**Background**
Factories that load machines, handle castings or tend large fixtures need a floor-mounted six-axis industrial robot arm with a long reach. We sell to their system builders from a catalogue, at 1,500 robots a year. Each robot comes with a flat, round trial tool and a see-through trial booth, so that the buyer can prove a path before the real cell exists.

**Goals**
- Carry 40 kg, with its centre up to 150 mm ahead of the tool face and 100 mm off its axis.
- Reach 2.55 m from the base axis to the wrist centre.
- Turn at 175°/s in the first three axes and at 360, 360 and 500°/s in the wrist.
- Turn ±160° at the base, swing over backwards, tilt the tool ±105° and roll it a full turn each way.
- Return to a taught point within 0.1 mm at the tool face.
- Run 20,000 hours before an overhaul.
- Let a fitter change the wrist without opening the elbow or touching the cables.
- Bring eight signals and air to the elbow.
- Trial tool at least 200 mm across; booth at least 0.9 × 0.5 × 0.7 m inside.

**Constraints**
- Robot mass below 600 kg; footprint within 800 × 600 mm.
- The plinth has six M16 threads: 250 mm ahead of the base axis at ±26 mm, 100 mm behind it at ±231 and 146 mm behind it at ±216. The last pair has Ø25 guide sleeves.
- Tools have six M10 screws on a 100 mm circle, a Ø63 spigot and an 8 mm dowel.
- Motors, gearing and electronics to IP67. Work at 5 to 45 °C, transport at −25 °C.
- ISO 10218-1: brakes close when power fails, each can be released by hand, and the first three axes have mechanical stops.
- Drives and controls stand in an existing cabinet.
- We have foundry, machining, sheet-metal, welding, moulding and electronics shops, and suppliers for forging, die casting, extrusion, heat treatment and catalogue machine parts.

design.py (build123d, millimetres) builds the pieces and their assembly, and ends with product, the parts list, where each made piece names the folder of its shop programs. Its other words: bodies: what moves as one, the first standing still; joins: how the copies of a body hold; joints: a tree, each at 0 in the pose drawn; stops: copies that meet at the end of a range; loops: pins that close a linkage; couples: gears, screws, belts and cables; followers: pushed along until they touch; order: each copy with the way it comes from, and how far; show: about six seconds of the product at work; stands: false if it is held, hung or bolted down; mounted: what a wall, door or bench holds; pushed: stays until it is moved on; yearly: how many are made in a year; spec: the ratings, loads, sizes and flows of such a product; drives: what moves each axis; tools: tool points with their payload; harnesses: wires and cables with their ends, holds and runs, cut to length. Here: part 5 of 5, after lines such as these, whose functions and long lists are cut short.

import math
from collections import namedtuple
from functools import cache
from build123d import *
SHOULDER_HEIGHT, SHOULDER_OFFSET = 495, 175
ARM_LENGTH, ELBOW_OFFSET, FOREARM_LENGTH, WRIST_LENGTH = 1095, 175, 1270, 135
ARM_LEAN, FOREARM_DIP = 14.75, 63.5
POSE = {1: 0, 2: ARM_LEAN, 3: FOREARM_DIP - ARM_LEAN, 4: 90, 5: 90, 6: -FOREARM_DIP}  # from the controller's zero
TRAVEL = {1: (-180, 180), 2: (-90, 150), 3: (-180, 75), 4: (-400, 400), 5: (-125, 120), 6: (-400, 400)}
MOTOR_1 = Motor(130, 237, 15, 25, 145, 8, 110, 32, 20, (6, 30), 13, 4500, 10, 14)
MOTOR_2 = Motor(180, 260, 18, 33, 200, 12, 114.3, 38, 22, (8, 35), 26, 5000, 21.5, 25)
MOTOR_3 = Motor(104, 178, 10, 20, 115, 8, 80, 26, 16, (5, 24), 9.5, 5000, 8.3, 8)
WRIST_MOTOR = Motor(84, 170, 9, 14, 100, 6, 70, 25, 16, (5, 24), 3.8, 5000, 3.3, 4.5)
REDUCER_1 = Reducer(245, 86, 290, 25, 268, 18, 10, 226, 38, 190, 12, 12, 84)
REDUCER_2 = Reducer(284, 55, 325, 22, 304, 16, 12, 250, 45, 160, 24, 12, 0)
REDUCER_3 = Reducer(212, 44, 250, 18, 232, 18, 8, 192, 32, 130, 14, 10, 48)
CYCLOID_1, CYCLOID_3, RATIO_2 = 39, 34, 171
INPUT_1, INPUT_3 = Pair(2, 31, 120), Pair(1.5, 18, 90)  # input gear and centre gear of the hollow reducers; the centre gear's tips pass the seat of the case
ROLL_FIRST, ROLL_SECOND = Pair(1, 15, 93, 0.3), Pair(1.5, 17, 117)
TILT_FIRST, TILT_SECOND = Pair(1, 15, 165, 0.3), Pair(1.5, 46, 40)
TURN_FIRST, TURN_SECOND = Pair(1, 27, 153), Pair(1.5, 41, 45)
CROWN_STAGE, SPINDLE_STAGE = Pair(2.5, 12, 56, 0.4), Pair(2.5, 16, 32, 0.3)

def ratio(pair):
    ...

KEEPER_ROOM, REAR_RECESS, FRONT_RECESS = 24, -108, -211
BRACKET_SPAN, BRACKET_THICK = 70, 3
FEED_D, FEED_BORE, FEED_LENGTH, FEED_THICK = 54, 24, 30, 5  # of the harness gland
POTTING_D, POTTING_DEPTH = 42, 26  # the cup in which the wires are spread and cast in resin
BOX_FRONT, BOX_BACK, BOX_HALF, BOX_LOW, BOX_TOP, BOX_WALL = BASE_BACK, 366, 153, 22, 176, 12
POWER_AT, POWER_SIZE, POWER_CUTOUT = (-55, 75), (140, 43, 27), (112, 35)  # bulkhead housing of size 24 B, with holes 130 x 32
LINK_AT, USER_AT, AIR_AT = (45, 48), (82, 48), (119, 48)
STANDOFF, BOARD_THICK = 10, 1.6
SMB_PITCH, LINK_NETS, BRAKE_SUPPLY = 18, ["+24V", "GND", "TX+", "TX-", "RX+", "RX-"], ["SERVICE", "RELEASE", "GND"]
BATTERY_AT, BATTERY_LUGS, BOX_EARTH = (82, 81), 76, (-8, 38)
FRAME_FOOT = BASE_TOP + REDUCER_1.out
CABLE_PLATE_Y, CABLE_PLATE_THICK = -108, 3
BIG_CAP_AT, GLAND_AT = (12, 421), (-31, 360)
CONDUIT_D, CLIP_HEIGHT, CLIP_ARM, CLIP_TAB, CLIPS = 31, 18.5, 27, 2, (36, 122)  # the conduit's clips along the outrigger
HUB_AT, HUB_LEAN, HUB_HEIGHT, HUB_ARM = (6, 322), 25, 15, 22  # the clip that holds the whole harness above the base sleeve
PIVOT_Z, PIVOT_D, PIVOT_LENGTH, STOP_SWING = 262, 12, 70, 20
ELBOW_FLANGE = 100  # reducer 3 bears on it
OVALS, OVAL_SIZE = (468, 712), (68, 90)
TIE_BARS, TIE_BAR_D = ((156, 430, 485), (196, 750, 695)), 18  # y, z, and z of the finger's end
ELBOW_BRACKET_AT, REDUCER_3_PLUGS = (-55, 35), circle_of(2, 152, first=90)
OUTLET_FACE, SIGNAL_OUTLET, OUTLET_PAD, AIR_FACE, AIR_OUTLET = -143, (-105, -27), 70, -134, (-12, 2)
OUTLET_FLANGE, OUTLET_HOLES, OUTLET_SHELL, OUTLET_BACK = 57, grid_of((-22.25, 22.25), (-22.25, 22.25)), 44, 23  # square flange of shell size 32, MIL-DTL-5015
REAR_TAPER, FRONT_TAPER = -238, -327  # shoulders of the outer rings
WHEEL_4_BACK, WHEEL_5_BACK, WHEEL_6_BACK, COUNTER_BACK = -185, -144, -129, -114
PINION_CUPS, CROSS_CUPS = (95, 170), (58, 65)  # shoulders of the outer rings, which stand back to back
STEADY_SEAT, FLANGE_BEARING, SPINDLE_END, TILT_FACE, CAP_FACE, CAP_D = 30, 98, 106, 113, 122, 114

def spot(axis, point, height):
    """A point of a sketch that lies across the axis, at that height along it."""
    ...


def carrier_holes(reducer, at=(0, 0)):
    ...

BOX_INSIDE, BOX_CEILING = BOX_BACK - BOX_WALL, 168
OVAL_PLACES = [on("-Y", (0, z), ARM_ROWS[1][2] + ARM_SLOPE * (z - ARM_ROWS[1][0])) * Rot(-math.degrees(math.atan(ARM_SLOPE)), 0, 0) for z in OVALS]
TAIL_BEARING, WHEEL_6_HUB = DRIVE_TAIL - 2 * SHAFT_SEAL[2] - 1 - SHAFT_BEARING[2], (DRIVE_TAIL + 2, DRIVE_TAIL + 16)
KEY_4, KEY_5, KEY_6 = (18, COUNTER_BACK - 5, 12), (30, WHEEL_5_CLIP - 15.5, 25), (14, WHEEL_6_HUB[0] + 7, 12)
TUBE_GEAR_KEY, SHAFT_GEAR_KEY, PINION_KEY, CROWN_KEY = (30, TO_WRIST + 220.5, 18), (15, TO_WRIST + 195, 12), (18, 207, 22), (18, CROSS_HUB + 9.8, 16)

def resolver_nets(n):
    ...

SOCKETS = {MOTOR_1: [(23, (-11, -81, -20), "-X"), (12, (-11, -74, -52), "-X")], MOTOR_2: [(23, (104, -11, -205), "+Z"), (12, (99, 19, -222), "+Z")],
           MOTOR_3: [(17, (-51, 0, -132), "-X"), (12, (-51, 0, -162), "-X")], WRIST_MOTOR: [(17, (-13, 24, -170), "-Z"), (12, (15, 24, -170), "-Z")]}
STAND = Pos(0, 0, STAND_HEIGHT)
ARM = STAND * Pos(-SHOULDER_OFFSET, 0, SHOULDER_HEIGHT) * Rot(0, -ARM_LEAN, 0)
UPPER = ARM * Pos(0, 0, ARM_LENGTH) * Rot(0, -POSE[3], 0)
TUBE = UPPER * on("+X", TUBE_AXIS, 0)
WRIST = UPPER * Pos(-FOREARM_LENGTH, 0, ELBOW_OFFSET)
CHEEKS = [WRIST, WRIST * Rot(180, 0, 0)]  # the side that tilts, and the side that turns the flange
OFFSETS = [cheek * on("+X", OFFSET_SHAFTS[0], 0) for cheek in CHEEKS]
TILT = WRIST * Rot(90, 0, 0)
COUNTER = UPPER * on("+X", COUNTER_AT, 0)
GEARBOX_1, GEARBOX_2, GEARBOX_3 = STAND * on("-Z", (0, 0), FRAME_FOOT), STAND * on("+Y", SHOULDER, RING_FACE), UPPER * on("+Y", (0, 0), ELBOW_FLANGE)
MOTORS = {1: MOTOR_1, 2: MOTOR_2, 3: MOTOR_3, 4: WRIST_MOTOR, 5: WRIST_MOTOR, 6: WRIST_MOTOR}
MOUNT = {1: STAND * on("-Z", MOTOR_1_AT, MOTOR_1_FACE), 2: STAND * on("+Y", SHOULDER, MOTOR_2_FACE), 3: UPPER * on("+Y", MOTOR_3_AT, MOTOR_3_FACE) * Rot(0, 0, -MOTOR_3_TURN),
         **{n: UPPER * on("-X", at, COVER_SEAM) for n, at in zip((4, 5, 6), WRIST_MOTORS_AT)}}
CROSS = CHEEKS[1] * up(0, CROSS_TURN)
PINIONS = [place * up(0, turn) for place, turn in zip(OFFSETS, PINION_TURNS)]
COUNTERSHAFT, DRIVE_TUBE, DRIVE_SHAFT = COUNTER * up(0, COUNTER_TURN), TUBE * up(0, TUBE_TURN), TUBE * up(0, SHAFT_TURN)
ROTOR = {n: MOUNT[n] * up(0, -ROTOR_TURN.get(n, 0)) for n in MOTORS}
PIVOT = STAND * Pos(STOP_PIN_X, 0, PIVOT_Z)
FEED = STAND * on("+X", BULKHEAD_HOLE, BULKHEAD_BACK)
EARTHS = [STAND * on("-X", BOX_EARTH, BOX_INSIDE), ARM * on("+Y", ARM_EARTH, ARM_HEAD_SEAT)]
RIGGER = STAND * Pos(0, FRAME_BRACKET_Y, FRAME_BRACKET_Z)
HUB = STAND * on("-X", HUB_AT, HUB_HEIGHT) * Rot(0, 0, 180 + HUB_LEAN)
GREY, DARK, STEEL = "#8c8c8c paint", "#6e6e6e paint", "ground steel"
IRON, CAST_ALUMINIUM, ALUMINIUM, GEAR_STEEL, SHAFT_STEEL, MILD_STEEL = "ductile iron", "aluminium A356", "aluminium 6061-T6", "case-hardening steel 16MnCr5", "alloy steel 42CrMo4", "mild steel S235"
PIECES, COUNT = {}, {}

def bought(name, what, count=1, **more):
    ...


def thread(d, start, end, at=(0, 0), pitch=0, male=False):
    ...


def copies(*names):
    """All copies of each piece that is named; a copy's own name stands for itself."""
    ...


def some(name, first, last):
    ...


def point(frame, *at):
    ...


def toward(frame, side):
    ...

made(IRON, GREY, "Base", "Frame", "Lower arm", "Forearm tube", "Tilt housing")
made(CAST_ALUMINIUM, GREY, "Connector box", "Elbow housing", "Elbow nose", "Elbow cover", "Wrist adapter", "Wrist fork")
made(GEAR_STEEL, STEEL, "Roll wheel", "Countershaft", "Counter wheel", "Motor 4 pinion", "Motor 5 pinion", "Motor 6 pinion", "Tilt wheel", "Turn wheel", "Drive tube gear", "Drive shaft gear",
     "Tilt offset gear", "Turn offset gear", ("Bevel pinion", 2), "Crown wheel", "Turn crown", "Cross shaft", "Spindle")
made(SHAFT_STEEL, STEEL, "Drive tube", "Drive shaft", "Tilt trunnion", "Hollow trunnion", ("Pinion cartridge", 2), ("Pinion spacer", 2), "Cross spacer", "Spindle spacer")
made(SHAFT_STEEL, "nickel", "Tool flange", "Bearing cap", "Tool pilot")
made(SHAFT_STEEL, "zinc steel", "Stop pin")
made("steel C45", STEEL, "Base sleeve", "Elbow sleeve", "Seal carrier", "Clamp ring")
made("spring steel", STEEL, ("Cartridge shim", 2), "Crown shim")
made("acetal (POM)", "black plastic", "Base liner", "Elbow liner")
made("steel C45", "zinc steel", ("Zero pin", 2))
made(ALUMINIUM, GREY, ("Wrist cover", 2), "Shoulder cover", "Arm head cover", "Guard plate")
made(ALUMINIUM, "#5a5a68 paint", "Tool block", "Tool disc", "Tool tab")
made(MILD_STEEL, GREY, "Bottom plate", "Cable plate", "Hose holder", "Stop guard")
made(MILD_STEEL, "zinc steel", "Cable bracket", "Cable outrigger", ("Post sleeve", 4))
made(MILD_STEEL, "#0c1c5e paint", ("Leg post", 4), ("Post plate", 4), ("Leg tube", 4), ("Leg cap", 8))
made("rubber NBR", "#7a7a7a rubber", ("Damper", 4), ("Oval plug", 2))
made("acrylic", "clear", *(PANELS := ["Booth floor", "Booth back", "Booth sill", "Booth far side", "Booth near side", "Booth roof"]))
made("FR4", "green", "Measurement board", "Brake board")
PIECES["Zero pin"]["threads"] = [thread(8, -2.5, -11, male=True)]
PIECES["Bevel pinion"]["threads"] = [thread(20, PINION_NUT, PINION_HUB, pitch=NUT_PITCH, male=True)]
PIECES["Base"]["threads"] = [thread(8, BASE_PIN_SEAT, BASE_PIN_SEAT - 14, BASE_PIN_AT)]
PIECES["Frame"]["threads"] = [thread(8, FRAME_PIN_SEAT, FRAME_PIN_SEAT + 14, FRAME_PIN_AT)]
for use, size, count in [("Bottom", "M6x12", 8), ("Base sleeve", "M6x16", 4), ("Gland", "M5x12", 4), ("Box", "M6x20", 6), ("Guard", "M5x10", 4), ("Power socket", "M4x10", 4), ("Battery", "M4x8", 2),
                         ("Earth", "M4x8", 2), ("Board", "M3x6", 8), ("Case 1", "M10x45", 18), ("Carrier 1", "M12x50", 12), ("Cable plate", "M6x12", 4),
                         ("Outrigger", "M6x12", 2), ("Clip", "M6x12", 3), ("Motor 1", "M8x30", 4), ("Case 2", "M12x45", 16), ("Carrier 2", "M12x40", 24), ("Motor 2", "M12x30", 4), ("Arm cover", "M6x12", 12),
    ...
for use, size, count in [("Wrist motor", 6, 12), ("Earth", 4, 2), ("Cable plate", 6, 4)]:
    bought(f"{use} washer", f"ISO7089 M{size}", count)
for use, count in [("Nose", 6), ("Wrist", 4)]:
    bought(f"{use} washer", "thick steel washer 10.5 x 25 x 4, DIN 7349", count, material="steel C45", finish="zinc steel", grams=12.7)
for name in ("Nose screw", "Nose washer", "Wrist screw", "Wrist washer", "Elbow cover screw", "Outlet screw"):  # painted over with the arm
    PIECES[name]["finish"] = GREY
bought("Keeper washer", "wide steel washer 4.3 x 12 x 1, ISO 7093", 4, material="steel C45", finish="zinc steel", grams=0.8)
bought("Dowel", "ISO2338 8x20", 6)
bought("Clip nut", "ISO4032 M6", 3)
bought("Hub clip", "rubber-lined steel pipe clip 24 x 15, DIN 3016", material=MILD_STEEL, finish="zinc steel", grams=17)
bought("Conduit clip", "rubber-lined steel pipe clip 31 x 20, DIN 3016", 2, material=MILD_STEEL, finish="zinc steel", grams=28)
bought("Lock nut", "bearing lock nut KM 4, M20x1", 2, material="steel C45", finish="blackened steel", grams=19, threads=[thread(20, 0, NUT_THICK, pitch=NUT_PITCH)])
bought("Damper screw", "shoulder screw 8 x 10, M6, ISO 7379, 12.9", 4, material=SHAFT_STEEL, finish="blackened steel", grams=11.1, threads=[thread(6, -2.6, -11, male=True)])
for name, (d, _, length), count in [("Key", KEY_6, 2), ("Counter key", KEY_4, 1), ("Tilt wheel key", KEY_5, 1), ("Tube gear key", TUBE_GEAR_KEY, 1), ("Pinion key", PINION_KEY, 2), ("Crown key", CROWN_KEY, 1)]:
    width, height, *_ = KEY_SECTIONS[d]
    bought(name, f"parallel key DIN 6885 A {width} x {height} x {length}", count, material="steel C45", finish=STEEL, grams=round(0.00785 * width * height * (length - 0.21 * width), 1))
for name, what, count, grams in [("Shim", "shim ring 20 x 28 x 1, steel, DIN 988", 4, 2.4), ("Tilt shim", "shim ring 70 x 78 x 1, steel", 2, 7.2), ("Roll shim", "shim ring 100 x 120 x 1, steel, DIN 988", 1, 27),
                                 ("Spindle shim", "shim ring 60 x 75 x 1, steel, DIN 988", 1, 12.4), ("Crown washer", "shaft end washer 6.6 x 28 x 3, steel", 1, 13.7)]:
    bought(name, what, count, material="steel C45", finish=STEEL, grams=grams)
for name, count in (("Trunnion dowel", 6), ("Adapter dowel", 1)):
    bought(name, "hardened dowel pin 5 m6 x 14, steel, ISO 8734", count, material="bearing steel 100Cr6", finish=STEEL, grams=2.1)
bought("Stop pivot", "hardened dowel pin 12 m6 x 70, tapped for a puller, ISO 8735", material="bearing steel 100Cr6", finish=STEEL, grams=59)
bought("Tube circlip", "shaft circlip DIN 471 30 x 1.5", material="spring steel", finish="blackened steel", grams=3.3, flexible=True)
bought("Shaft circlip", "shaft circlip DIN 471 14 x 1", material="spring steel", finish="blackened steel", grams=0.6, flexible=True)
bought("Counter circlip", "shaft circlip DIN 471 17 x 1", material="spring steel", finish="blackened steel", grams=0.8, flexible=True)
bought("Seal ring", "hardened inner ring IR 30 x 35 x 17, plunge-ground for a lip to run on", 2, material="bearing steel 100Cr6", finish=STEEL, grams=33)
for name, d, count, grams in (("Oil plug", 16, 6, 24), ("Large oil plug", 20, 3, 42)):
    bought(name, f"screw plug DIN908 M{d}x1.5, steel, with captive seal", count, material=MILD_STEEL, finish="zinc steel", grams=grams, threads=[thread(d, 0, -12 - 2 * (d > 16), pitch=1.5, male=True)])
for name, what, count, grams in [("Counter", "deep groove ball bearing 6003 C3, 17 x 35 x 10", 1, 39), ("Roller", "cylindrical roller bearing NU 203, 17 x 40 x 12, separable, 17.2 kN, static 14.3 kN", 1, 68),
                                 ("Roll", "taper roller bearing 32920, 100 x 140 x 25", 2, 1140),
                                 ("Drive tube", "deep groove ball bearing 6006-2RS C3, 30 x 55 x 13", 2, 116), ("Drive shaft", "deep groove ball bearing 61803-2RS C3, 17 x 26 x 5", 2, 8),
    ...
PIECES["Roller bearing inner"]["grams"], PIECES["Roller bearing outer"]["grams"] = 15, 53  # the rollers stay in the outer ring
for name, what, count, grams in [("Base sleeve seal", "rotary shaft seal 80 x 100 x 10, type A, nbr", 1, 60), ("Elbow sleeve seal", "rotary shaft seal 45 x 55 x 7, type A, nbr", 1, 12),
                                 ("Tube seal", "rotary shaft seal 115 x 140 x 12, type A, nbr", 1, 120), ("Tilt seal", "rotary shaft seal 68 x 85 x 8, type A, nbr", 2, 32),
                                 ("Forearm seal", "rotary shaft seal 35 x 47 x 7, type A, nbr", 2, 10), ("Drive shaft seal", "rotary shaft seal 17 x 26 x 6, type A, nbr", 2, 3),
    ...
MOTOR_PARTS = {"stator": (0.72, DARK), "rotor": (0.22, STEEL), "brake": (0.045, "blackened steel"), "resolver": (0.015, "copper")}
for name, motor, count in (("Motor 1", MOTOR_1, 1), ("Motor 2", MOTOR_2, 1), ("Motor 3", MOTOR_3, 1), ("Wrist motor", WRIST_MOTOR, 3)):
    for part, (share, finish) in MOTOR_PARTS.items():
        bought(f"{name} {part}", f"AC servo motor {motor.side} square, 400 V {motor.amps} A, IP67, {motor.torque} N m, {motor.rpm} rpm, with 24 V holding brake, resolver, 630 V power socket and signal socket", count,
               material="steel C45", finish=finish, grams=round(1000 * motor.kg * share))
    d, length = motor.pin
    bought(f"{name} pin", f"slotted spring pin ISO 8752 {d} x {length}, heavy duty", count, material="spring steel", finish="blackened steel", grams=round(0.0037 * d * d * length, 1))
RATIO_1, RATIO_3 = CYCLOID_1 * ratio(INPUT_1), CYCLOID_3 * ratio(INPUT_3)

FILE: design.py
for n, reducer, what, grams in ((1, REDUCER_1, f"hollow cycloidal reducer {RATIO_1:.0f}:1, 1960 N m", (17000, 25500, 550, 3950)), (2, REDUCER_2, f"cycloidal reducer {RATIO_2}:1, 3700 N m", (14000, 30400, 600)),
                                (3, REDUCER_3, f"hollow cycloidal reducer {RATIO_3:.0f}:1, 1270 N m", (9200, 13400, 100, 1300))):
    for part, g in zip(("case", "carrier", "input gear", "centre gear"), grams):
        bought(f"Reducer {n} {part}", what + ", with main bearings and lip seal", material=SHAFT_STEEL, finish=GREY if part in ("case", "carrier") else STEEL, grams=g)
    PIECES[f"Reducer {n} carrier"]["threads"] = [thread(reducer.out_screw, reducer.out, reducer.out - 24, p) for p in carrier_holes(reducer)]
bought("Power socket", "heavy-duty bulkhead connector, size 24 B, modules of 40 A and 16 A, 690 V, IP67 with its flange seal", material="aluminium A380", finish=DARK, grams=380)
bought("Signal socket", "circular panel socket, 8 contacts, M20x1.5, with an M12 socket at its back, 30 V 2 A, IP67 with its O-ring", 2, material="brass C360", finish="nickel", grams=45, threads=[thread(20, 0, -14, pitch=1.5, male=True)])
bought("User socket", "circular socket with square flange, shell size 32, 8 contacts wired to an M12 socket at its back, 30 V 2 A, IP67 with its gasket", material=ALUMINIUM, finish=DARK, grams=130)
bought("User plug", "circular bayonet plug, shell size 32, with blanked gland", material=ALUMINIUM, finish=GREY, grams=130)
bought("Air fitting", "bulkhead air fitting M16x1.5, 24 degree cone, for 8 mm hose, with captive seal", 2, material="brass C360", finish="nickel", grams=55, threads=[thread(16, 0, -14, pitch=1.5, male=True)])
bought("Battery", "lithium primary battery pack 3.6 V 7.2 Ah with lead and protection", material="ABS", finish="blue plastic", grams=70)
bought("Standoff", "brass board post, 10 long, M3 stud and M3 hole", 8, material="brass C360", finish="brass", grams=2.2,
       threads=[thread(3, 0, -6, male=True), thread(3, STANDOFF, STANDOFF - 6)])
bought("Harness gland", "flanged barrier gland with a potting cup, for a bundle of 24 mm, IP68", material=ALUMINIUM, finish="aluminium", grams=130)
bought("Gland potting", "two-part polyurethane potting resin, cast round each wire", material="resin", finish="black plastic", grams=29)


def motor_part(n, part):
    return f"Motor {n} {part}-1" if n < 4 else f"Wrist motor {part}-{n - 3}"


def motor_fixed(n):
    return [motor_part(n, part) for part in ("stator", "brake", "resolver", "O-ring")]


BODIES = {
    "base": copies("Base", "Reducer 1 carrier"),
    "frame": copies("Frame", "Reducer 1 case", "Reducer 1 O-ring", "Case 1 screw", "Base sleeve seal", "Stop pivot", "Zero pin-2", "Cable plate", "Cable plate washer", "Cable plate screw", "Blanking cap", "Motor cable grommet",
                    "Cable outrigger", "Outrigger screw", "Conduit clip", "Hub clip", "Clip screw", "Clip nut", "Stop guard", "Stop guard screw",
                    "Large oil plug", "Oil plug-1", "Oil plug-2", *motor_fixed(1), "Motor 1 screw", *motor_fixed(2), "Motor 2 screw",
                    "Reducer 2 case", "Reducer 2 O-ring", "Case 2 screw"),
    "lower arm": copies("Lower arm", "Reducer 2 carrier", "Carrier 2 screw", "Shoulder cover", "Shoulder grommet", "Arm head cover", "Arm cover screw", "Oval plug", "Damper", "Damper screw",
                        "Elbow sleeve", "Elbow liner", "Elbow sleeve O-ring", "Elbow sleeve screw", "Earth screw-2", "Earth washer-2", "Reducer 3 carrier", "Carrier 3 screw"),
    "elbow": copies("Elbow housing", "Reducer 3 case", "Reducer 3 O-ring", "Case 3 screw", *(part for n in (3, 4, 5, 6) for part in motor_fixed(n)), "Motor 3 screw", "Wrist motor washer", "Wrist motor screw",
                    "Elbow sleeve seal", "Oil plug-3", "Oil plug-5", "Oil plug-6", "User socket", "Outlet screw", "User plug", "Air fitting-2", "Cable bracket", "Elbow bracket screw", "Elbow cover", "Elbow cover screw", "Elbow nose", "Gearbox O-ring",
                    "Dowel-1", "Dowel-2", "Nose washer", "Nose screw", "Hose holder", "Holder grommet", "Holder screw", "Counter bearing outer", "Roller bearing outer", "Keeper washer", "Keeper screw",
                    "Roll bearing outer", "Tube seal"),
    "forearm": copies("Forearm tube", "Roll bearing inner", "Roll shim", "Roll wheel", "Roll wheel screw", "Drive tube bearing outer", "Wrist adapter", "Adapter dowel", "Clamp ring", "Adapter screw", "Seal carrier", "Forearm seal",
                      "Wrist fork", "Wrist O-ring", "Dowel-3", "Dowel-4", "Wrist washer", "Wrist screw", "Oil plug-4", "Pinion cartridge", "Cartridge shim", "Cartridge screw", "Pinion bearing outer",
                      "Tilt bearing outer", "Tilt seal", "Wrist cover", "Wrist cover O-ring", "Wrist cover screw"),
    "tilt housing": copies("Tilt housing", "Crown wheel", "Crown shim", "Tilt trunnion", "Hollow trunnion", "Tilt trunnion screw", "Hollow trunnion screw", "Tilt bearing inner", "Cross bearing outer",
                           "Trunnion dowel", "Tilt shim", "Spindle bearing outer", "Steady bearing outer", "Bearing cap", "Cap screw", "Flange seal"),
    "flange": copies("Tool flange", "Spindle", "Spindle shim", "Steady bearing inner", "Spindle spacer", "Spindle bearing inner", "Dowel-6", "Flange screw",
                     "Tool pilot", "Dowel-5", "Tool block", "Tool screw", "Tool disc", "Tool tab", "Disc screw"),
    "stop pin": copies("Stop pin"),
    "centre gear 1": copies("Reducer 1 centre gear"),
    "centre gear 3": copies("Reducer 3 centre gear"),
    **{f"rotor {n}": [motor_part(n, "rotor"), f"Reducer {n} input gear-1" if n < 4 else f"Motor {n} pinion-1", motor_part(n, "pin")] for n in MOTORS},
    "countershaft": copies("Countershaft", "Counter wheel", "Counter key", "Counter bearing inner", "Counter circlip", "Roller bearing inner"),
    "tilt wheel": copies("Tilt wheel"),
    "drive tube": copies("Drive tube", "Tilt wheel key", "Tube circlip", "Drive tube bearing inner", "Drive shaft bearing outer", "Drive tube gear", "Tube gear key", "Seal ring", "Drive shaft seal"),
    "tilt pinion": copies("Bevel pinion-1", "Pinion spacer-1", *some("Pinion bearing inner", 1, 2), "Shim-1", "Lock nut-1", "Tilt offset gear", "Pinion key-1"),
    "turn wheel": copies("Turn wheel"),
    "drive shaft": copies("Drive shaft", "Key", "Shaft circlip", "Drive shaft bearing inner", "Drive shaft gear"),
    "turn pinion": copies("Bevel pinion-2", "Pinion spacer-2", *some("Pinion bearing inner", 3, 4), "Shim-2", "Lock nut-2", "Turn offset gear", "Pinion key-2"),
    "turn crown": copies("Turn crown"),
    "cross shaft": copies("Cross shaft", "Cross spacer", "Cross bearing inner", *some("Shim", 3, 4), "Crown key", "Crown washer", "Crown screw"),
}

def hinge(name, parent, frame, side, at=(0, 0, 0), moves=None):
    return {"name": name, "type": "hinge", "on": parent, "moves": moves or name, "at": point(frame, *at), "axis": toward(frame, side)}


def axis(n, parent, moves, frame, side, at=(0, 0, 0)):
    held = {"after": {f"axis {k}": 0 for k in TRAVEL if k != n}} if n > 3 else {}
    return {**hinge(f"axis {n}", parent, frame, side, at, moves), "range": [end - POSE[n] for end in TRAVEL[n]], **held}


def couple(follows, drive, turns, follower, driver, **more):
    return {"follows": follows, "drive": drive, "ratio": turns, "between": copies(follower, driver), **more}


JOINTS = [
    axis(1, "base", "frame", STAND, "+Z", (0, 0, FRAME_FOOT)), axis(2, "frame", "lower arm", ARM, "-Y"), axis(3, "lower arm", "elbow", UPPER, "-Y", (0, ELBOW_FLANGE, 0)),
    axis(4, "elbow", "forearm", TUBE, "-Z", (0, 0, REAR_TAPER)), axis(5, "forearm", "tilt housing", WRIST, "+Z"), axis(6, "tilt housing", "flange", TILT, "+Z", (0, 0, FLANGE_BEARING)),
    {**hinge("stop pin", "frame", PIVOT, "+X"), "range": [-STOP_SWING, STOP_SWING]},
    hinge("centre gear 1", "frame", GEARBOX_1, "+Z", (0, 0, -REDUCER_1.depth)), hinge("centre gear 3", "elbow", GEARBOX_3, "+Z", (0, 0, -REDUCER_3.depth)),
    *(hinge(f"rotor {n}", "frame" if n < 3 else "elbow", MOUNT[n], "+Z") for n in MOTORS),
    hinge("countershaft", "elbow", COUNTER, "-Z", (0, 0, REAR_RECESS)),
    hinge("tilt wheel", "elbow", TUBE, "-Z", (0, 0, KEY_5[1])), hinge("drive tube", "forearm", TUBE, "-Z", (0, 0, WHEEL_4_BACK)), hinge("tilt pinion", "forearm", OFFSETS[0], "-Z", (0, 0, PINION_CUPS[0])),
    hinge("turn wheel", "elbow", TUBE, "-Z", (0, 0, KEY_6[1])), hinge("drive shaft", "forearm", TUBE, "-Z", (0, 0, TAIL_BEARING)), hinge("turn pinion", "forearm", OFFSETS[1], "-Z", (0, 0, PINION_CUPS[0])),
    hinge("turn crown", "forearm", CROSS, "+Z", (0, 0, CROWN_KEY[1])), hinge("cross shaft", "tilt housing", CROSS, "+Z", (0, 0, CROSS_CUPS[0])),
]
COUPLES = [
    couple("centre gear 1", "axis 1", CYCLOID_1, "Reducer 1 centre gear", "Reducer 1 carrier", unit=True),
    couple("rotor 1", "centre gear 1", -ratio(INPUT_1), "Reducer 1 input gear", "Reducer 1 centre gear", unit=True),
    couple("rotor 2", "axis 2", -RATIO_2, "Reducer 2 input gear", "Reducer 2 carrier", unit=True),
    couple("centre gear 3", "axis 3", CYCLOID_3, "Reducer 3 centre gear", "Reducer 3 carrier", unit=True),
    couple("rotor 3", "centre gear 3", -ratio(INPUT_3), "Reducer 3 input gear", "Reducer 3 centre gear", unit=True),
    couple("countershaft", "axis 4", -ratio(ROLL_SECOND), "Countershaft", "Roll wheel"),
    couple("rotor 4", "countershaft", -ratio(ROLL_FIRST), "Motor 4 pinion", "Counter wheel"),
    couple("tilt pinion", "axis 5", ratio(CROWN_STAGE), "Bevel pinion-1", "Crown wheel-1"),
    couple("drive tube", "tilt pinion", -ratio(TILT_SECOND), "Drive tube gear", "Tilt offset gear"),
    couple("rotor 5", "tilt wheel", -ratio(TILT_FIRST), "Motor 5 pinion", "Tilt wheel"),
    couple("cross shaft", "axis 6", -ratio(SPINDLE_STAGE), "Cross shaft", "Spindle"),
    couple("turn pinion", "turn crown", ratio(CROWN_STAGE), "Bevel pinion-2", "Turn crown"),
    couple("drive shaft", "turn pinion", -ratio(TURN_SECOND), "Drive shaft gear", "Turn offset gear"),
    couple("rotor 6", "turn wheel", -ratio(TURN_FIRST), "Motor 6 pinion", "Turn wheel"),
]
LOOPS = [{"between": bodies, "at": point(frame, d / 2, 0, z), "axis": toward(frame, "+Z")}
         for bodies, frame, (d, z, _) in ((["cross shaft", "turn crown"], CROSS, CROWN_KEY), (["turn wheel", "drive shaft"], DRIVE_SHAFT, KEY_6), (["tilt wheel", "drive tube"], DRIVE_TUBE, KEY_5))]

# Each bearing: the shaft and the housing that it is pressed on and in. With no housing named, its outer ring floats or, at the spindle, is clamped.
BEARINGS = {"Counter": [("Countershaft", "Elbow housing")], "Roller": [("Countershaft", "Elbow nose")], "Roll": [("Forearm tube", "Elbow nose")] * 2,
            "Drive tube": [("Drive tube",), ("Drive tube", "Wrist adapter")], "Drive shaft": [("Drive shaft",), ("Drive shaft", "Drive tube")],
            "Pinion": [(f"Bevel pinion-{k}", f"Pinion cartridge-{k}") for k in (1, 1, 2, 2)], "Tilt": [("Tilt trunnion", "Wrist fork"), ("Hollow trunnion", "Wrist fork")],
            "Cross": [("Cross shaft", "Hollow trunnion")] * 2, "Spindle": [("Spindle",)], "Steady": [("Spindle",)]}
PRESSED = [*((f"{name} bearing {ring}-{k + 1}", mate) for name, seats in BEARINGS.items() for k, pair in enumerate(seats) for ring, mate in zip(("inner", "outer"), pair)),
           *((motor_part(n, "pin"), mate) for n in MOTORS for mate in BODIES[f"rotor {n}"][:2]), *(BODIES[f"rotor {n}"][:2] for n in MOTORS), ("Stop pivot", "Frame"),
           ("Counter wheel", "Countershaft"), ("Drive tube gear", "Drive tube"), ("Drive shaft gear", "Drive shaft"), ("Pinion cartridge-1", "Wrist fork"), ("Pinion cartridge-2", "Wrist fork"), ("Adapter dowel", "Forearm tube"),
           ("Tilt offset gear", "Bevel pinion-1"), ("Turn offset gear", "Bevel pinion-2"), ("Base sleeve seal", "Frame"), ("Elbow sleeve seal", "Elbow housing"), ("Tube seal", "Elbow nose"),
           ("Tilt seal-1", "Wrist fork"), ("Tilt seal-2", "Wrist fork"), ("Flange seal", "Bearing cap"), ("Blanking cap", "Cable plate"),
           ("Seal carrier", "Forearm tube"), ("Forearm seal-1", "Seal carrier"), ("Forearm seal-2", "Roll wheel"), *((copy, "Drive tube") for copy in copies("Seal ring", "Drive shaft seal")),
           ("Base liner", "Base sleeve"), ("Elbow liner", "Elbow sleeve"),
           ("User plug", "User socket"),  # it latches in its socket
           *zip(copies("Trunnion dowel"), ["Tilt trunnion"] * 2 + ["Hollow trunnion"] * 2 + ["Tilt trunnion"] * 2),
           *zip(copies("Dowel"), ["Elbow housing"] * 2 + ["Wrist adapter"] * 2 + ["Tool flange", "Spindle"])]
SNAPPED = [("Oval plug-1", "Lower arm"), ("Oval plug-2", "Lower arm"), ("Base liner", "Base sleeve"), ("Elbow liner", "Elbow sleeve")]
WELDED = [pair for k in range(1, 5) for pair in ((f"Leg tube-{k}", f"Leg cap-{k}"), (f"Leg tube-{k}", f"Leg cap-{k + 4}"), (f"Leg post-{k}", f"Leg cap-{k + 4}"))]  # MAG
CEMENTED = [*((panel, PANELS[0]) for panel in PANELS[1:5]), *((side, panel) for side in PANELS[3:5] for panel in (*PANELS[1:3], PANELS[5]))]


def put(frame, side, travel, *names):
    return {"put": copies(*names), "from": toward(frame, side), "travel": travel}


def in_turn(frame, side, travel, *names):
    """One step for each name, or for each list of names, all from one side."""
    return [put(frame, side, travel, *([name] if isinstance(name, str) else name)) for name in names]


def sideways(frame, side, lift, aside, travel, names):
    """Pieces that come from aside, and go in for the last stretch."""
    return {"put": copies(*names), "path": [[round(length * v, 3) for v in toward(frame, to)] for to, length in ((side, lift), (aside, travel))]}


def group(name, first, *rest):
    return {"group": name, "steps": [{"put": copies(*([first] if isinstance(first, str) else first))}, *rest]}


def bearing(name, k=1):
    return [f"{name} bearing inner-{k}", f"{name} bearing outer-{k}"]


def fit_motor(n):
    screws = [f"Motor {n} screw"] if n < 4 else [some(f"Wrist motor {part}", 4 * n - 15, 4 * n - 12) for part in ("washer", "screw")]
    return [group(f"motor {n}", [motor_part(n, part) for part in MOTOR_PARTS], *in_turn(MOUNT[n], "+Z", 40, motor_part(n, "O-ring"), BODIES[f"rotor {n}"][1]),
                  put(ROTOR[n], "+X", 40, motor_part(n, "pin"))),
            *in_turn(MOUNT[n], "-Z", MOTORS[n].length + 40, f"@motor {n}", *screws)]


def fit_reducer(n, frame):
    parts = [name for part in ("case", "carrier", "centre gear") if (name := f"Reducer {n} {part}") in COUNT]
    return [group(f"reducer {n}", parts, put(frame, "-Z", 110, f"Reducer {n} O-ring")), *in_turn(frame, "+Z", 130, f"@reducer {n}", f"Case {n} screw")]


ORDER = [
    {"put": ["Base-1"]},
    put(STAND, "+Z", 30, "Zero pin-1"),
    group("outrigger", "Cable outrigger", *in_turn(STAND, "+Z", 40, "Conduit clip", some("Clip screw", 1, 2)), put(STAND, "-Z", 8, *some("Clip nut", 1, 2)),
          *in_turn(HUB, "+Z", 40, "Hub clip", "Clip screw-3"), put(HUB, "-Z", 8, "Clip nut-3")),
    group("frame", "Frame", put(STAND, "-Z", 140, "Base sleeve seal"), *fit_reducer(1, GEARBOX_1), *in_turn(STAND, "-Z", 60, "Stop pin", "Zero pin-2"),
          put(STAND, "-X", 100, "Stop pivot"), *in_turn(STAND, "-Z", 100, "Stop guard", "Stop guard screw"),
          {"put": ["@outrigger"], "path": [[0, 0, 8], [0, 160, 0]]}, put(STAND, "+Z", 40, "Outrigger screw")),
    group("base sleeve", "Base sleeve", *in_turn(STAND, "+Z", 210, "Base sleeve O-ring", "Base liner")),
    put(STAND, "+Z", 200, "@frame"), *in_turn(STAND, "-Z", 320, "Carrier 1 screw", "@base sleeve", "Base sleeve screw"),
    *fit_reducer(2, GEARBOX_2), put(STAND, "-Y", 250, "Oil plug-1"), *fit_motor(1), *fit_motor(2),
    group("lower arm", "Lower arm", *in_turn(ARM, "-Y", 40, "Damper", "Damper screw")),
    *in_turn(ARM, "+Y", 200, "@lower arm", "Carrier 2 screw"),

    group("tube", "Forearm tube", put(TUBE, "-Z", 80, "Adapter dowel"), *in_turn(TUBE, "+Z", 170, "Tube seal", bearing("Roll"))),
    group("roll wheel", "Roll wheel", put(TUBE, "+Z", 40, "Forearm seal-2")), group("seal carrier", "Seal carrier", put(TUBE, "-Z", 20, "Forearm seal-1")),
    group("drive tube", "Drive tube", *in_turn(TUBE, "-Z", 70, "Seal ring-1", bearing("Drive shaft", 2)), put(TUBE, "+Z", 90, "Seal ring-2"), put(TUBE, "+Z", 970, "Drive shaft"),
          *in_turn(TUBE, "+Z", 50, bearing("Drive shaft"), *copies("Drive shaft seal"))),
    group("shaft unit", "Elbow nose", put(TUBE, "-Z", 180, "@tube"),
          *in_turn(TUBE, "+Z", 80, bearing("Roll", 2), "Roll shim", "Roller bearing outer", some("Keeper washer", 3, 4), some("Keeper screw", 3, 4), "@roll wheel", "Roll wheel screw"),
          put(TUBE, "-Z", 930, "@drive tube"), put(TUBE, "+Z", 90, *bearing("Drive tube")),
          *in_turn(TUBE, "-Z", 90, "@seal carrier", "Wrist adapter", bearing("Drive tube", 2), "Clamp ring", "Adapter screw", ["Dowel-3", "Dowel-4"]),
          put(DRIVE_TUBE, "+X", 20, "Tilt wheel key"), *in_turn(TUBE, "+Z", 80, "Tilt wheel", "Tube circlip"),
          put(DRIVE_SHAFT, "+X", 20, "Key-1"), *in_turn(TUBE, "+Z", 40, "Turn wheel", "Shaft circlip"),
          *({"put": [key], "path": [[6 * v for v in toward(shaft, "+X")], [60 * v for v in toward(shaft, "-Z")]]} for key, shaft in (("Tube gear key-1", DRIVE_TUBE), ("Key-2", DRIVE_SHAFT))),
          *in_turn(TUBE, "-Z", 60, "Drive tube gear", "Drive shaft gear")),
    group("countershaft", "Countershaft", put(COUNTERSHAFT, "+X", 20, "Counter key"), *in_turn(TUBE, "+Z", 40, "Counter wheel", bearing("Counter"), "Counter circlip"),
          put(TUBE, "-Z", 20, "Roller bearing inner")),
    group("upper arm", "Elbow housing", put(UPPER, "+Y", 120, "Elbow sleeve seal"), *fit_reducer(3, GEARBOX_3),
          *in_turn(UPPER, "-X", 120, "User socket", "Outlet screw", "Air fitting-2", "@countershaft", some("Keeper washer", 1, 2), some("Keeper screw", 1, 2), ["Dowel-1", "Dowel-2"], "Gearbox O-ring", "@shaft unit"),
          *in_turn(UPPER, "-X", 250, "Nose washer", "Nose screw"),
          *in_turn(UPPER, "-Z", 200, "Hose holder", "Holder screw"), put(UPPER, "-Y", 120, "Holder grommet"),
          *in_turn(UPPER, "+X", 40, "Cable bracket", "Elbow bracket screw"), put(UPPER, "-Y", 60, *some("Oil plug", 5, 6)), *(step for n in (4, 5, 6, 3) for step in fit_motor(n))),
    group("elbow sleeve", "Elbow sleeve", *in_turn(ARM, "-Y", 120, "Elbow sleeve O-ring", "Elbow liner")),
    put(ARM, "-Y", 200, "@upper arm"), *in_turn(ARM, "+Y", 270, "Carrier 3 screw", "@elbow sleeve", "Elbow sleeve screw", "Earth washer-2", "Earth screw-2"),

    *(group(f"offset shaft {k}", f"Bevel pinion-{k}",
            *in_turn(WRIST, "+X", 150, bearing("Pinion", 2 * k - 1), f"Pinion spacer-{k}", f"Shim-{k}", f"Pinion cartridge-{k}", bearing("Pinion", 2 * k), f"Lock nut-{k}"),
            put(PINIONS[k - 1], "+X", 20, f"Pinion key-{k}")) for k in (1, 2)),
    group("tilt trunnion", "Tilt trunnion", put(WRIST, "-Z", 40, "Tilt shim-1", *some("Trunnion dowel", 1, 2)), put(WRIST, "-Z", 50, *bearing("Tilt")), put(WRIST, "+Z", 20, *some("Trunnion dowel", 5, 6))),
    group("hollow trunnion", "Hollow trunnion", put(CROSS, "-Z", 40, "Tilt shim-2", *some("Trunnion dowel", 3, 4)), put(CROSS, "-Z", 50, *bearing("Tilt", 2))),
    group("cross shaft", "Cross shaft", *in_turn(CROSS, "+Z", 70, bearing("Cross"), "Cross spacer", "Shim-3", "@hollow trunnion", bearing("Cross", 2), "Shim-4"), put(CROSS, "+X", 20, "Crown key")),
    group("spindle", "Spindle", *in_turn(TILT, "+Z", 90, bearing("Steady"), "Spindle spacer", "Spindle shim", bearing("Spindle"), "Dowel-6")),
    group("wrist", "Wrist fork",
          *(put(cheek, "+Z", 70, f"Tilt seal-{k}") for k, cheek in enumerate(CHEEKS, 1)),
          put(WRIST, "-X", 160, "Tilt housing"), *in_turn(CROSS, "+Z", 100, "@cross shaft", "Hollow trunnion screw", "Turn crown", "Crown washer", "Crown screw"),
          *in_turn(WRIST, "+Z", 130, "@tilt trunnion", "Crown shim", "Crown wheel", "Tilt trunnion screw"),
          *in_turn(WRIST, "+X", 160, "Cartridge shim", "@offset shaft 1", "@offset shaft 2", "Cartridge screw", "Turn offset gear", "Tilt offset gear", "Wrist O-ring"),
          *in_turn(TILT, "+Z", 120, "@spindle", "Bearing cap", "Cap screw", "Flange seal", "Tool flange", "Flange screw", "Dowel-5"),
          *(step for k, cheek in enumerate(CHEEKS, 1) for step in (group(f"wrist cover {k}", f"Wrist cover-{k}", put(cheek, "-Z", 20, f"Wrist cover O-ring-{k}")),
                                                                    *in_turn(cheek, "+Z", 40, f"@wrist cover {k}", some("Wrist cover screw", 6 * k - 5, 6 * k))))),
    put(WRIST, "-X", 80, "@wrist"),
    *(sideways(WRIST, "-X", 48, aside, 120, some(name, *pair)) for name in ("Wrist washer", "Wrist screw") for aside, pair in (("-Y", (1, 2)), ("+Y", (3, 4)))),

    group("connector box", "Connector box", put(STAND, "-X", 90, "Standoff"),
          *in_turn(STAND, "+X", 40, "Button boot", "Power socket", "Power socket screw", some("Signal socket", 1, 2), "Air fitting-1"),
          *in_turn(STAND, "-X", 90, "Measurement board", "Brake board", "Board screw", "Battery", "Earth washer-1", "Earth screw-1", "Battery screw")),
    group("gland", "Harness gland", {"put": ["Gland potting-1"], "in_place": "poured"}, put(FEED, "-Z", 40, "Gland O-ring")), *in_turn(FEED, "+Z", 130, "@gland", "Gland screw"),
    *in_turn(STAND, "+X", 120, "Box O-ring", "@connector box", "Box screw"),
    *in_turn(STAND, "-Y", 300, "Cable plate", "Cable plate washer", "Cable plate screw", "Motor cable grommet", "Blanking cap", "Large oil plug", *some("Oil plug", 2, 4)),
    *in_turn(ARM, "+Y", 40, "Shoulder cover", "Arm head cover", "Arm cover screw", "Shoulder grommet"), put(ARM * OVAL_PLACES[0], "+Z", 30, "Oval plug"),
    put(UPPER, "+X", 300, "Elbow cover"),
    *(sideways(UPPER, "+X", 16.5, aside, 60, some("Elbow cover screw", *screws)) for aside, screws in (("-Y", (1, 4)), ("+Y", (5, 6)))),
    *in_turn(STAND, "-Z", 40, "Bottom plate", "Bottom screw"), *in_turn(STAND, "+Z", 30, "Guard plate", "Guard screw"),
    put(UPPER, "-X", 30, "User plug"), *in_turn(TILT, "+Z", 50, "Tool pilot", "Tool block", "Tool screw", "Tool disc", "Tool tab"), put(TILT, "-Z", 35, "Disc screw"),

    *(group(f"leg {k}", f"Leg cap-{k}", *in_turn(STAND, "+Z", 30, f"Leg tube-{k}", f"Leg cap-{k + 4}", f"Leg post-{k}")) for k in range(1, 5)),
    group("table", "Booth floor", *in_turn(STAND, "-Z", 30, *(f"@leg {k}" for k in range(1, 5))), *in_turn(STAND, "+Z", 50, "Post sleeve", "Post plate", "Post screw")),
    put(STAND, "-Y", 700, "@table"), put(STAND, "-X", 100, "Booth back"), put(STAND, "+X", 50, "Booth sill"),
    put(STAND, "-Y", 100, "Booth near side"), put(STAND, "+Y", 100, "Booth far side"), put(STAND, "+Z", 100, "Booth roof"),
]


def reach(x, z, turn=0, roll=0, tilt=0, twist=0):
    """The move that brings the wrist centre to (x, z) with the tool level; the other axes add to it."""
    forward, high, fore = -x - SHOULDER_OFFSET, z - SHOULDER_HEIGHT, math.hypot(FOREARM_LENGTH, ELBOW_OFFSET)
    span = math.hypot(forward, high)
    lean = math.degrees(math.atan2(forward, high) - math.acos((ARM_LENGTH ** 2 + span ** 2 - fore ** 2) / (2 * ARM_LENGTH * span)))
    bend = 90 + math.degrees(math.atan2(ELBOW_OFFSET, FOREARM_LENGTH) - math.acos((ARM_LENGTH ** 2 + fore ** 2 - span ** 2) / (2 * ARM_LENGTH * fore)))
    return {f"axis {n}": round(a, 1) for n, a in enumerate((turn, lean - POSE[2], bend - POSE[3], roll, tilt, FOREARM_DIP - lean - bend + twist), 1)}


SHOW = [{"move": reach(*to), "seconds": seconds} for *to, seconds in [
    (-1430, 548, 0.8), (-1080, 548, 0.8), (-960, 950, 0.5), (-960, 1450, 0.5), (-1500, 1750, 0.6), (-1700, 1100, 180, -90, -40, 180, 1.6),
    (-1500, 1750, 1.6), (-960, 1450, 0.6), (-960, 950, 0.5), (-1177, 496, 0.6)]]

# ================================================================ wiring
# The drives with their fuses, the 24 V supply and the two-channel stop circuit stand in the controller's cabinet; a stop takes away motor power and RELEASE, and the brakes close.
# Power socket: U, V, W (400 V) and PE for each motor, and two 24 V lines, fused at 4 A, for the brake board, which feeds the six brakes:
# RELEASE lifts them all; SERVICE feeds the buttons, and is live only while the cabinet's key switch stands on brake release, with the drives off.
# Box and base, and the lower arm, have an earth wire each; frame and elbow are earthed through the bare seats of their motors.
# Signal socket 1: 24 V and the RS-422 link of the measurement board, which reads the six resolvers and keeps their turns on the battery.
# Signal socket 2, the user socket and the air fittings take the user's signals and air to the elbow.
# The arm harness is made and tested whole, with its gland: there its wires, cables and hose are etched, spread and cast in resin. Its plugs pass the bulkhead and both sleeves one by one.
# On axis 1 it lies in a loose coil on the bottom plate, which takes most of the turn, and rises through the liner to the hub clip; all branches leave behind that clip, which is closed
# before the outrigger is pushed home. Through axes 1 and 3 the wires lie loose and greased; they are made fast with the axis at mid-travel.
MOTOR_WIRES = {MOTOR_1: "AWG14", MOTOR_2: "4 mm2", MOTOR_3: "AWG16", WRIST_MOTOR: "AWG18"}
PLUG_POLES = {23: 6, 17: 7, 12: 8}  # contacts of 28, 14 and 2 A
POWER_PINS = {size: {"U": 1, "V": 2, "W": 6, "PE": earth} for size, earth in ((23, 3), (17, 7))}  # the usual servo inserts: PE on the leading earth contact, the brake on 4 and 5
PHASES = {"U": "brown", "V": "black", "W": "grey", "PE": "green-yellow"}
CORE_COLOURS = ["white", "brown", "green", "yellow", "grey", "pink", "blue", "red"]
SOCKET_BACK, POWER_BACK, CONTACT_PITCH = BOX_BACK - 14, BOX_BACK - 16, 7


def end(piece, by, frame, at, out, across="+Y", **more):
    return {"on": piece, "by": by, "at": point(frame, *at), "out": toward(frame, out), "row": toward(frame, across), **more}


def tie(piece, frame, at, along):
    return {"tie": piece, "at": point(frame, *at), "along": toward(frame, along)}


def run(start, length, finish, frame=STAND, *led, **more):
    return {"via": [start, length, *(point(frame, *p) for p in led), finish], **more}


def power_contacts(first, *columns):
    """Columns of contacts in the power socket, counted from its middle."""
    place = lambda column, line: (POWER_BACK, POWER_AT[0] + CONTACT_PITCH * (first + column), POWER_AT[1] + CONTACT_PITCH * (line - 1.5))
    return end("Power socket-1", "spring", STAND, place((len(columns) - 1) / 2, (len(columns[0]) - 1) / 2), "-X",
               pins={pin: point(STAND, *place(c, k)) for c, pins in enumerate(columns) for k, pin in enumerate(pins)})


def motor_plugs(n):
    """A power plug for 630 V, which also takes the brake, and a signal plug for the resolver."""
    angled = {"exit": toward(STAND, "-Z")} if n == 2 else {"exit": toward(UPPER, "-Z")} if n > 3 else {}
    return {f"{name} {n}": end(motor_part(n, "stator"), f"M{size} {PLUG_POLES[size]}", MOUNT[n], at, side, "+X" if side[-1] == "Z" else "+Y", keyed="by label and length", **angled)
            for name, (size, at, side) in zip(("motor", "resolver"), SOCKETS[MOTORS[n]])}


def cable(kind, d, start, finish, nets, amps):
    return {"kind": kind, "d": d, "from": start, "to": finish, "cores": [[net, str(pin), str(pin), colour, amps] for pin, (net, colour) in enumerate(zip(nets, CORE_COLOURS), 1)]}


HARNESSES = [
    {"name": "Arm", "after": "Box O-ring-1",
     "ends": {"power": power_contacts(-1.5, *([f"{phase}{n}" for phase in PHASES] for n in MOTORS), ["PE"]), "brakes": {"board": "Brake board-1", "ref": "J2"},
              **{f"input {n}": {"board": "Measurement board-1", "ref": f"J{n}", "keyed": "by label"} for n in MOTORS},
              **{name: plug for n in MOTORS for name, plug in motor_plugs(n).items()}, "earth": end("Earth screw-2", "ring M4", EARTHS[1], (0, 0, 0), "+Y", "+Z"),
              "user in": end("Signal socket-2", "M12 8", STAND, (SOCKET_BACK, *USER_AT), "-X", keyed="by label"), "air in": end("Air fitting-1", "fitting", STAND, (SOCKET_BACK, *AIR_AT), "-X"),
              "user out": end("User socket-1", "M12 8", UPPER, (OUTLET_FACE + OUTLET_BACK, *SIGNAL_OUTLET), "+X", keyed="by label"), "air out": end("Air fitting-2", "fitting", UPPER, (AIR_FACE + 14, *AIR_OUTLET), "+X")},
     "holds": {"base": {"by": "Gland potting-1", "at": point(FEED, 0, 0, FEED_THICK - POTTING_DEPTH / 2), "along": toward(FEED, "+Z")},
               **{name: {"by": clip, "at": point(RIGGER, 0, y, BRACKET_THICK + CLIP_HEIGHT), "along": toward(STAND, "+Y")} for name, clip, y in zip(("frame", "outrigger"), copies("Conduit clip"), CLIPS)},
               **{name: tie("Lower arm-1", ARM, (0, bar[0] + 18, z), "+Z") for name, bar, z in zip(("low bar", "high bar"), TIE_BARS, OVALS)},
               "hub": {"by": "Hub clip-1", "at": point(HUB, 0, 0, HUB_HEIGHT), "along": toward(HUB, "+Y")},
               "elbow": tie("Cable bracket-1", UPPER, (-74, -92, ELBOW_BRACKET_AT[1]), "-Y"), "fan": {"at": point(UPPER, 40, -100, 86), "along": toward(UPPER, "+X")},
               "grommet": {"by": "Motor cable grommet-1", "at": point(STAND, *spot("Y", GLAND_AT, CABLE_PLATE_Y - 7)), "along": toward(STAND, "-Y")}},
     "runs": [run("power", 213, "base", STAND, (280, -40, 118), cover="ties"), run("brakes", 235, "base", cover="ties"), run("user in", 200, "base", STAND, (270, 70, 100)), run("air in", 248, "base"),
              *(run(f"input {n}", length, "base") for n, length in zip(MOTORS, (200, 200, 205, 210, 225, 235))),
              run("base", 880, "hub", STAND, (110, 25, 50), (60, 105, 35), (-50, 115, 30), (-125, 30, 30), (-100, -65, 32), (-35, -55, 48), (0, 0, 125)), run("hub", 155, "frame", STAND, (0, 50, 355), cover="sleeve"),
              run("hub", 140, "motor 1", STAND, (25, 65, 360), cover="sleeve"), run("hub", 180, "resolver 1", STAND, (30, 68, 366), cover="sleeve"),
              run("hub", 170, "grommet", STAND, (-12, -25, 364), cover="grey sleeve"),
              run("grommet", 195, "motor 2", cover="grey sleeve"), run("grommet", 200, "resolver 2", cover="grey sleeve"),
              run("frame", 86, "outrigger", cover="conduit 23"),
              run("outrigger", 965, "low bar", STAND, (-20, 305, 350), (-100, 340, 425), (-165, 305, 485), (-175, 245, 495), (-198, 165, 582), (-239, 165, 737), cover="conduit 23"),
              run("low bar", 255, "high bar", cover="braid"),
              run("high bar", 730, "elbow", ARM, (0, 235, 1010), (0, 165, ARM_LENGTH), (0, 20, ARM_LENGTH)),
              run("high bar", 340, "earth", ARM, (0, 180, 930)), run("elbow", 80, "motor 3"), run("elbow", 105, "resolver 3"),
              run("elbow", 270, "user out", UPPER, (-38, -160, 15), (-2, -105, -8)), run("elbow", 275, "air out", UPPER, (-70, -140, 0), (-65, -100, -38), (-60, -40, -25)),
              run("elbow", 175, "fan", UPPER, (-50, -132, 58), (0, -110, 82), cover="ties"),
              *(run("fan", length, f"motor {n}", cover="sleeve") for n, length in zip((4, 5, 6), (95, 170, 230))),
              *(run("fan", length, f"resolver {n}") for n, length in zip((4, 5, 6), (105, 185, 260)))],
     "wires": [["PE", "power.PE", "earth.1", "AWG14 PTFE flex 600 V green-yellow"]] + [wire for n, motor in MOTORS.items() for wire in (
         *([f"{phase}{n}", f"power.{phase}{n}", f"motor {n}.{POWER_PINS[SOCKETS[motor][0][0]][phase]}", f"{MOTOR_WIRES[motor]} PTFE flex 600 V {colour}", motor.amps * (phase != "PE")] for phase, colour in PHASES.items()),
         [f"BRAKE{n}", f"brakes.{n}", f"motor {n}.4", "AWG22 PTFE flex 600 V red", 0.5], ["GND", f"brakes.{n + 6}", f"motor {n}.5", "AWG22 PTFE flex 600 V blue", 0.5])],
     "cables": [*(cable("7x0.14 screened robot cable", 5, f"input {n}", f"resolver {n}", resolver_nets(n), 0.05) for n in MOTORS),
                cable("8x0.14 screened robot cable", 5.6, "user in", "user out", [f"USER{k}" for k in range(1, 9)], 0.5), {"kind": "PU hose", "d": 8, "from": "air in", "to": "air out"}]},
    {"name": "Brake supply", "after": "Battery screw-1",
     "ends": {"power": power_contacts(6.5, ["1", "2", "3"]), "board": {"board": "Brake board-1", "ref": "J1"}}, "runs": [run("power", 115, "board", STAND, (305, -15, 98))],
     "wires": [[net, f"power.{pin}", f"board.{pin}", f"AWG18 {colour}", 3] for pin, (net, colour) in enumerate(zip(BRAKE_SUPPLY, ("red", "orange", "blue")), 1)]},
    {"name": "Earth", "after": "Battery screw-1",
     "ends": {"power": power_contacts(-6, ["PE"]), "box": end("Earth screw-1", "ring M4", EARTHS[0], (0, 0, 0), "-X", "+Z")}, "runs": [run("power", 100, "box")],
     "wires": [["PE", "power.PE", "box.1", "4 mm2 PTFE flex 600 V green-yellow"]]},
    {"name": "Link", "after": "Battery screw-1",
     "ends": {"socket": end("Signal socket-1", "M12 8", STAND, (SOCKET_BACK, *LINK_AT), "-X", keyed="by label"), "board": {"board": "Measurement board-1", "ref": "J7"}},
     "runs": [run("socket", 165, "board", STAND, (295, 10, 80), (305, 4, 130), cover="twisted")],
     "wires": [[net, f"socket.{pin}", f"board.{pin}", f"AWG24 {colour}", 0.1] for pin, (net, colour) in enumerate(zip(LINK_NETS, CORE_COLOURS), 1)]},

    {"name": "Battery", "after": "Battery screw-1",
     "ends": {"cell": end("Battery-1", "lead", STAND, (BOX_INSIDE - 12, BATTERY_AT[0] - 30, BATTERY_AT[1]), "-Y", "+Z"), "board": {"board": "Measurement board-1", "ref": "J8"}},
     "runs": [run("cell", 105, "board", STAND, (322, 10, 98))], "wires": [["VBAT", "cell.1", "board.1", "AWG24 red", 0.01], ["GND", "cell.2", "board.2", "AWG24 black", 0.01]]},
]

# Rated and peak N m, and degrees a second. Axes 1 to 3: motor torque x ratio x 0.8, or what the reducer bears; the wrist is held to what its teeth bear.
# Stretched out level with 40 kg on the bare flange, axis 2 holds 3460 N m and axis 3 1120.
RATINGS = {1: (1560, 3900, 175), 2: (3550, 9250, 175), 3: (1270, 3000, 175), 4: (145, 400, 360), 5: (145, 320, 360), 6: (77, 140, 500)}
product = {
    "name": "Six-axis industrial robot, 40 kg at 2.55 m",
    "yearly": 1500,
    "pieces": PIECES,
    "bodies": BODIES,
    "joins": [[*copies(*pair), how] for how, pairs in (("press", PRESSED), ("snap", SNAPPED), ("weld", WELDED), ("glue", [*CEMENTED, ("Gland potting", "Harness gland")])) for pair in pairs],
    "joints": JOINTS,
    "couples": COUPLES,
    "loops": LOOPS,
    "followers": [{"joint": "stop pin", "between": ["Stop pin-1", "Base-1"], "pushed": True}],  # its weight also brings it back
    # The ranges are the controller's. The stop pin and the dampers block axes 1 to 3 within 2 degrees past them.
    "stops": [{"joint": "stop pin", "at": at, "between": ["Stop pin-1", "Frame-1"]} for at in (-STOP_SWING, STOP_SWING)],
    # Motor 6 turns with axis 4 as well as with axis 5
    "drives": [{"joint": f"axis {n}", "by": [motor_part(n, "stator"), motor_part(n, "rotor")], "rated": rated, "peak": peak, "speed": speed, "brake": True, **({"with": f"axis {n - 1}"} if n > 4 else {})}
               for n, (rated, peak, speed) in RATINGS.items()],
    "tools": [{"on": "Tool flange-1", "at": point(TILT, 0, 0, WRIST_LENGTH), "payload_kg": 40}],
    "harnesses": HARNESSES,
    "order": ORDER,
    "show": SHOW,
    "stands": False,
    "mounted": ["Base-1"],
    "spec": {"grams": 435000 + 4000 + 92000,  # robot, tool and booth
             "ip": 67,  # of gearboxes, motors, plugs and the room of the boards; the cable ways are open
             "mates": [["Tool flange-1", "PCD 100"]]},
}
